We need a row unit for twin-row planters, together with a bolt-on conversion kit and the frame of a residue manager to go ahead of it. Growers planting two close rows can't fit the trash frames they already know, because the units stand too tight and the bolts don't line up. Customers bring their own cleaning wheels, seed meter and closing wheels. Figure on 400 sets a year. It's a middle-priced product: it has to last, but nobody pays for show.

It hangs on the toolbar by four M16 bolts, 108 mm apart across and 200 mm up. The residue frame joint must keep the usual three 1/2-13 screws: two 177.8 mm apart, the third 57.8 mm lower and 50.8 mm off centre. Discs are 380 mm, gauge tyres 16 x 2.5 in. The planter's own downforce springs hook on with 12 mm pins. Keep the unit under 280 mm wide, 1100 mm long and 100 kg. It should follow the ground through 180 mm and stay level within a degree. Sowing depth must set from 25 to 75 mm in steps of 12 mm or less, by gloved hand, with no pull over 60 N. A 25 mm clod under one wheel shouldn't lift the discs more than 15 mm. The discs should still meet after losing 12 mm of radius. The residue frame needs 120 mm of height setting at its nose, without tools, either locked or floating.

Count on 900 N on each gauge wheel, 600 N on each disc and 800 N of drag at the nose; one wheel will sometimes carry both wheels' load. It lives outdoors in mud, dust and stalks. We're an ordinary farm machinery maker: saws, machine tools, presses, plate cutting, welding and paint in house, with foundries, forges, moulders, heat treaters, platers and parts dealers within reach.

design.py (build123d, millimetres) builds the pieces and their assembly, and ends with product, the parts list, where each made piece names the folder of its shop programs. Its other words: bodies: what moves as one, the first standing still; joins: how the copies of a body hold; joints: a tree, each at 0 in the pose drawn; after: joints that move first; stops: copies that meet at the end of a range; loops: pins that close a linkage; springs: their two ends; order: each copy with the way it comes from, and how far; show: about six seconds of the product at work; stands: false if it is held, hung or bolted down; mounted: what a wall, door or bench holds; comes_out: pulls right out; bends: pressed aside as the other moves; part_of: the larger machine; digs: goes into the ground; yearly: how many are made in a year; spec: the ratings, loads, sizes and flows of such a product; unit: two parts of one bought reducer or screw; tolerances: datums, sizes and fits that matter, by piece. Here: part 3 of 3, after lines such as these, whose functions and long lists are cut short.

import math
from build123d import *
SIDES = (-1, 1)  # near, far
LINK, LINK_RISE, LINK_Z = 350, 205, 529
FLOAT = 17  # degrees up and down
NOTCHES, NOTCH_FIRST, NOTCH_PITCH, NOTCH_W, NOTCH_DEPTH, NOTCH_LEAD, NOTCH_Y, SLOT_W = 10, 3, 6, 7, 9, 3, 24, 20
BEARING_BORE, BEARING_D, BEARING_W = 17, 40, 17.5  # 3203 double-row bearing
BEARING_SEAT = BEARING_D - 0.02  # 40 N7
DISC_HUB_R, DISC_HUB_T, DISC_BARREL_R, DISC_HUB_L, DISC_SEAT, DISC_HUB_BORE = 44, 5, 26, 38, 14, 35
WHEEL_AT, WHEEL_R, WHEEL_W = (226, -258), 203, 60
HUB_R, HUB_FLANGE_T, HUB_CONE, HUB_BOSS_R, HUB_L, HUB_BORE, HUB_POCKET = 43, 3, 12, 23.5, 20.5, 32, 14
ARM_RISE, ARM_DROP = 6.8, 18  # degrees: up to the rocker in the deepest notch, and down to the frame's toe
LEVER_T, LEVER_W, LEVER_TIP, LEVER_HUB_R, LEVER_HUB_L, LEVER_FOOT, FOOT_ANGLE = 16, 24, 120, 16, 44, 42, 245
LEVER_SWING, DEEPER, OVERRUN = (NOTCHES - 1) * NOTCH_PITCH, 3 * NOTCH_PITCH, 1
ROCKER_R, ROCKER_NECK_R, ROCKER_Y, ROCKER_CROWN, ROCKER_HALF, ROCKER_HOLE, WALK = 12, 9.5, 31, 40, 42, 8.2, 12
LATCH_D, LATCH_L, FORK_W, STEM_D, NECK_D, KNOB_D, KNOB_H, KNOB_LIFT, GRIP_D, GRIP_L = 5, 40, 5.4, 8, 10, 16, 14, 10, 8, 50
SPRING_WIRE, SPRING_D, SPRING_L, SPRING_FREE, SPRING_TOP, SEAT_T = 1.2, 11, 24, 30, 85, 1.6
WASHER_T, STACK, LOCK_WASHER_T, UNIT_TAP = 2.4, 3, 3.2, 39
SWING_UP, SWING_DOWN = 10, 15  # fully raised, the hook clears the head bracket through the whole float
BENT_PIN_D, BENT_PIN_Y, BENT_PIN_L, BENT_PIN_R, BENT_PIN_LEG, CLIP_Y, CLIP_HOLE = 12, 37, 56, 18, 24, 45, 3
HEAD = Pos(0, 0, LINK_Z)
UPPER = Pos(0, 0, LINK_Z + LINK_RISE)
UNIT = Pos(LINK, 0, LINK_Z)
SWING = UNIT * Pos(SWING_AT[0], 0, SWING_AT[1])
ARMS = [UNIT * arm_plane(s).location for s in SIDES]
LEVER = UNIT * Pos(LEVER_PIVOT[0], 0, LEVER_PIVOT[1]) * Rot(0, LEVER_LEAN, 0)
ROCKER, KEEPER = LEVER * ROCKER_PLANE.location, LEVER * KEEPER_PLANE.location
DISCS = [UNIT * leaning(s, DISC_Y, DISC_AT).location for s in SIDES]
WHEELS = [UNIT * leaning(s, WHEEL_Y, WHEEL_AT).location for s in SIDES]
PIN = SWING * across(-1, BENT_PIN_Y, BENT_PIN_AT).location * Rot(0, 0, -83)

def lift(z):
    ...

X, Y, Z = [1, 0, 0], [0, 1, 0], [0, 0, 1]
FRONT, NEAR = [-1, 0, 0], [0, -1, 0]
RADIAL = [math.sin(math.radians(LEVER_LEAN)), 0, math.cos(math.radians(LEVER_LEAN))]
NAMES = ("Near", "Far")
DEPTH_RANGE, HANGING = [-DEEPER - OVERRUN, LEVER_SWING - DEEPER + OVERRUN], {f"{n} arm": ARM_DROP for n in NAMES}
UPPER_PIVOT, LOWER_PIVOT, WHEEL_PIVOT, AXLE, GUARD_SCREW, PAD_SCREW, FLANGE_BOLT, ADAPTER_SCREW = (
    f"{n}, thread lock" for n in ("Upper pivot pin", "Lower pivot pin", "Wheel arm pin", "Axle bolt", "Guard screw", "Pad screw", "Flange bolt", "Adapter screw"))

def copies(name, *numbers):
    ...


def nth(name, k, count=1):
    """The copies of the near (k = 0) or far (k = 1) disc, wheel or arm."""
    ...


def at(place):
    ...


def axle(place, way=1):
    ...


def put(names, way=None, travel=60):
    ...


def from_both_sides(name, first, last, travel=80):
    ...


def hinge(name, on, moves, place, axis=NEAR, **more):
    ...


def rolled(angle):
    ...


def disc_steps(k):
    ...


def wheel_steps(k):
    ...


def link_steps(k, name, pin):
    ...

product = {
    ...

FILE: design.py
    "joints": [
        # The soil carries the unit and holds the wheel arms up; lifted out of work, they sink to their lower stops
        hinge("float", "head", "lower arm", HEAD, range=[-FLOAT, FLOAT], holds_by="load"),
        hinge("upper link", "head", "upper arm", UPPER),
        hinge("level", "lower arm", "unit", UNIT),
        *[hinge(f"{n} disc", "unit", f"{n} disc", DISCS[k], axle(DISCS[k], -SIDES[k])) for k, n in enumerate(NAMES)],
        # This is their range in the deepest notch; each shallower notch takes about 2 degrees off its top
        *[hinge(f"{n} arm", "unit", f"{n} arm", ARMS[k], axle(ARMS[k], -SIDES[k]), range=[-ARM_RISE, ARM_DROP], holds_by="load", after={"knob": KNOB_LIFT, "depth": -DEEPER})
          for k, n in enumerate(NAMES)],
        *[hinge(f"{n} wheel", f"{n} arm", f"{n} wheel", WHEELS[k] * lift(WHEEL_W), axle(WHEELS[k], -SIDES[k])) for k, n in enumerate(NAMES)],
        hinge("depth", "unit", "lever", LEVER, range=DEPTH_RANGE, holds_by=["Latch pin-1", "Main frame-1"], after={"knob": KNOB_LIFT, **HANGING}),
        hinge("walk", "lever", "rocker", ROCKER, axle(ROCKER), range=[-WALK, WALK], holds_by="load", after=HANGING),
        {"name": "knob", "type": "slide", "on": "lever", "moves": "knob", "at": at(LEVER * lift(LEVER_TIP)), "axis": RADIAL, "range": [0, KNOB_LIFT]},
        hinge("swing", "unit", "swing frame", SWING, Y, range=[-SWING_DOWN, SWING_UP], holds_by=["Bent pin-1", "Near swing arm-1"], after={"clip": 35, "pin": 55}),
        # The pin can also turn in its holes, and its handle hangs down
        {"name": "pin", "type": "slide", "on": "unit", "moves": "pin", "at": at(PIN), "axis": NEAR, "range": [0, 55], "comes_out": True, "after": {"clip": 35}},
        {"name": "clip", "type": "slide", "on": "pin", "moves": "clip", "at": at(PIN * lift(CLIP_Y - BENT_PIN_Y)), "axis": list(-Plane(PIN).x_dir), "range": [0, 35], "comes_out": True}],
    "loops": [{"between": ["upper arm", "unit"], "at": at(UNIT * lift(LINK_RISE)), "axis": Y}],
    "stops": [
        *[{"joint": "float", "at": a, "between": ["Lower arm-1", "Upright-1"]} for a in (-FLOAT, FLOAT)],
        *[{"joint": f"{n} arm", "at": a, "between": pair} for k, n in enumerate(NAMES)
          for a, pair in ((-ARM_RISE, [f"Wear pad-{k + 1}", "Rocker-1"]), (ARM_DROP, [f"{n} wheel arm-1", "Main frame-1"]))],
        *[{"joint": "depth", "at": a, "between": ["Depth lever-1", "Main frame-1"]} for a in DEPTH_RANGE],
        *[{"joint": "walk", "at": a, "between": ["Rocker-1", "Depth lever-1"]} for a in (-WALK, WALK)],
        {"joint": "knob", "at": 0, "between": ["Latch pin-1", "Main frame-1"]},
        {"joint": "knob", "at": KNOB_LIFT, "between": ["Spring seat-1", "Depth lever-1"]},
        {"joint": "swing", "at": SWING_UP, "between": ["Near swing arm-1", "Spacer-1"]},
        {"joint": "swing", "at": -SWING_DOWN, "between": ["Near swing arm-1", "Spacer-2"]}],
    "springs": [{"copy": "Latch spring-1", "from": ["knob", at(LEVER * lift(SPRING_TOP - SPRING_L))], "to": ["lever", at(LEVER * lift(SPRING_TOP))]}],
    "bends": [["R-clip-1", "Bent pin-1"]],
    "order": [
        put(["Main frame-1"]),
        {"group": "lever", "steps": [put(["Depth lever-1"]), put(["Rocker-1"], NEAR, 100), put(["Rocker pin-1"], axle(ROCKER), 45),
                                     put(["Spring seat-1"], NEAR), put(["Latch spring-1"], NEAR)]},
        put(["@lever"], [-v for v in RADIAL], 230), put(["Lever pin-1"], NEAR, 100), put(["Keeper pin-1"], axle(KEEPER), 40),
        {"group": "knob", "steps": [put(["Depth knob-1"]), put(["Latch pin-1", "Grip pin-1"], NEAR)]}, put(["@knob"], RADIAL, 100),
        {"put": ["E-clip-1"], "path": [[0, 15, 0], [0, 0, -200]]},
        put(["Guard-1"], FRONT), put(copies(GUARD_SCREW, 1, 2), FRONT), put(["Seed tube guard-1"], [0, 0, -1]), put(copies(GUARD_SCREW, 3, 4), [0, 0, -1]),
        put(["Upright-1"], FRONT, 100), put(nth(FLANGE_BOLT, 0, 4), FRONT, 80),
        *disc_steps(0), *disc_steps(1), *wheel_steps(0), *wheel_steps(1), *link_steps(0, "Upper", UPPER_PIVOT), *link_steps(1, "Lower", LOWER_PIVOT),
        put(["Head bracket-1"], FRONT, 100), *from_both_sides(UPPER_PIVOT, 1, 2), *from_both_sides(LOWER_PIVOT, 1, 2),
        put(["Adapter plate-1"], FRONT), put(nth(ADAPTER_SCREW, 0, 3), FRONT),
        {"group": "swing frame", "steps": [put(["Nose blade-1"]), put(["Near swing arm-1"], NEAR), put(["Far swing arm-1"], Y)]},
        {"group": "residue manager", "steps": [
            put(["Faceplate-1"]), put(copies("Lug", 1, 2), FRONT), put(["Near side plate-1", "Far side plate-1"], FRONT, 80), put(["@swing frame"], FRONT, 160),
            *[put([f"{n}-{k + 1}"], [0, -s, 0], 58) for k, s in enumerate(SIDES) for n in ("Pivot sleeve", "Pivot washer", "Pivot bolt")], *from_both_sides("Pivot nut", 1, 2),
            put(copies("Spacer", 1, 2), Y, 20), put(["Inner plate-1"], Y, 20), put(copies("Spacer bolt", 1, 2), NEAR), put(copies("Spacer nut", 1, 2), Y, 18),
            put(["Bent pin-1"], NEAR), put(["R-clip-1"], list(-Plane(PIN).x_dir), 35)]},
        # These washers go on the bolts as the mount is offered up
        *[put(copies("Flat washer", k, k + STACK, k + 2 * STACK), FRONT, 20) for k in range(1, STACK + 1)],
        put(["@residue manager"], FRONT, 60), put(["Lock washer-1"], FRONT, 20), put(["Upper bolt-1", "Upper bolt-2", "Lower bolt-1"], FRONT), put(copies("Lock nut", 1, 2), X, 18)],
    "show": [
        {"move": {"float": 12, **rolled(180)}, "seconds": 1, "steady": True},
        {"move": {"float": 0, "walk": 10, "Near arm": -2.7, "Far arm": 3.5, **rolled(360)}, "seconds": 1, "steady": True},
        {"move": {"float": -8, "walk": 0, "Near arm": 0.2, "Far arm": 0.2, **rolled(540)}, "seconds": 1, "steady": True},
        {"move": {"float": 0, **HANGING}, "seconds": 0.6},
        {"move": {"knob": KNOB_LIFT}, "seconds": 0.3}, {"move": {"depth": 5 * NOTCH_PITCH}, "seconds": 0.7}, {"move": {"knob": 0}, "seconds": 0.3},
        {"move": {"clip": 35}, "seconds": 0.3}, {"move": {"pin": 55}, "seconds": 0.4}, {"move": {"swing": -14}, "seconds": 0.8}],
    "spec": {
        "size": [976, 254, 890], "use": "vehicle, outdoor",
        "loads": [*[{"on": c, "newtons": 900, "way": Z} for c in copies("Tyre", 1, 2)], *[{"on": c, "newtons": 600, "way": Z} for c in copies("Opener disc", 1, 2)],
                  {"on": "Nose blade-1", "newtons": 800, "way": X}]},

    "tolerances": {hub: {"general": "ISO 2768-mK", "datums": [[HUB_R - 2, 0, 0]], "features": [{"at": [0, 0, z + BEARING_W / 2], "d": BEARING_SEAT, "size": "JS7"}]}
                   for hub, z in (("Disc hub", DISC_SEAT), ("Wheel hub", 0))},
    "stands": False, "mounted": ["Head bracket-1"], "part_of": "twin row planter", "digs": copies("Opener disc", 1, 2),
}
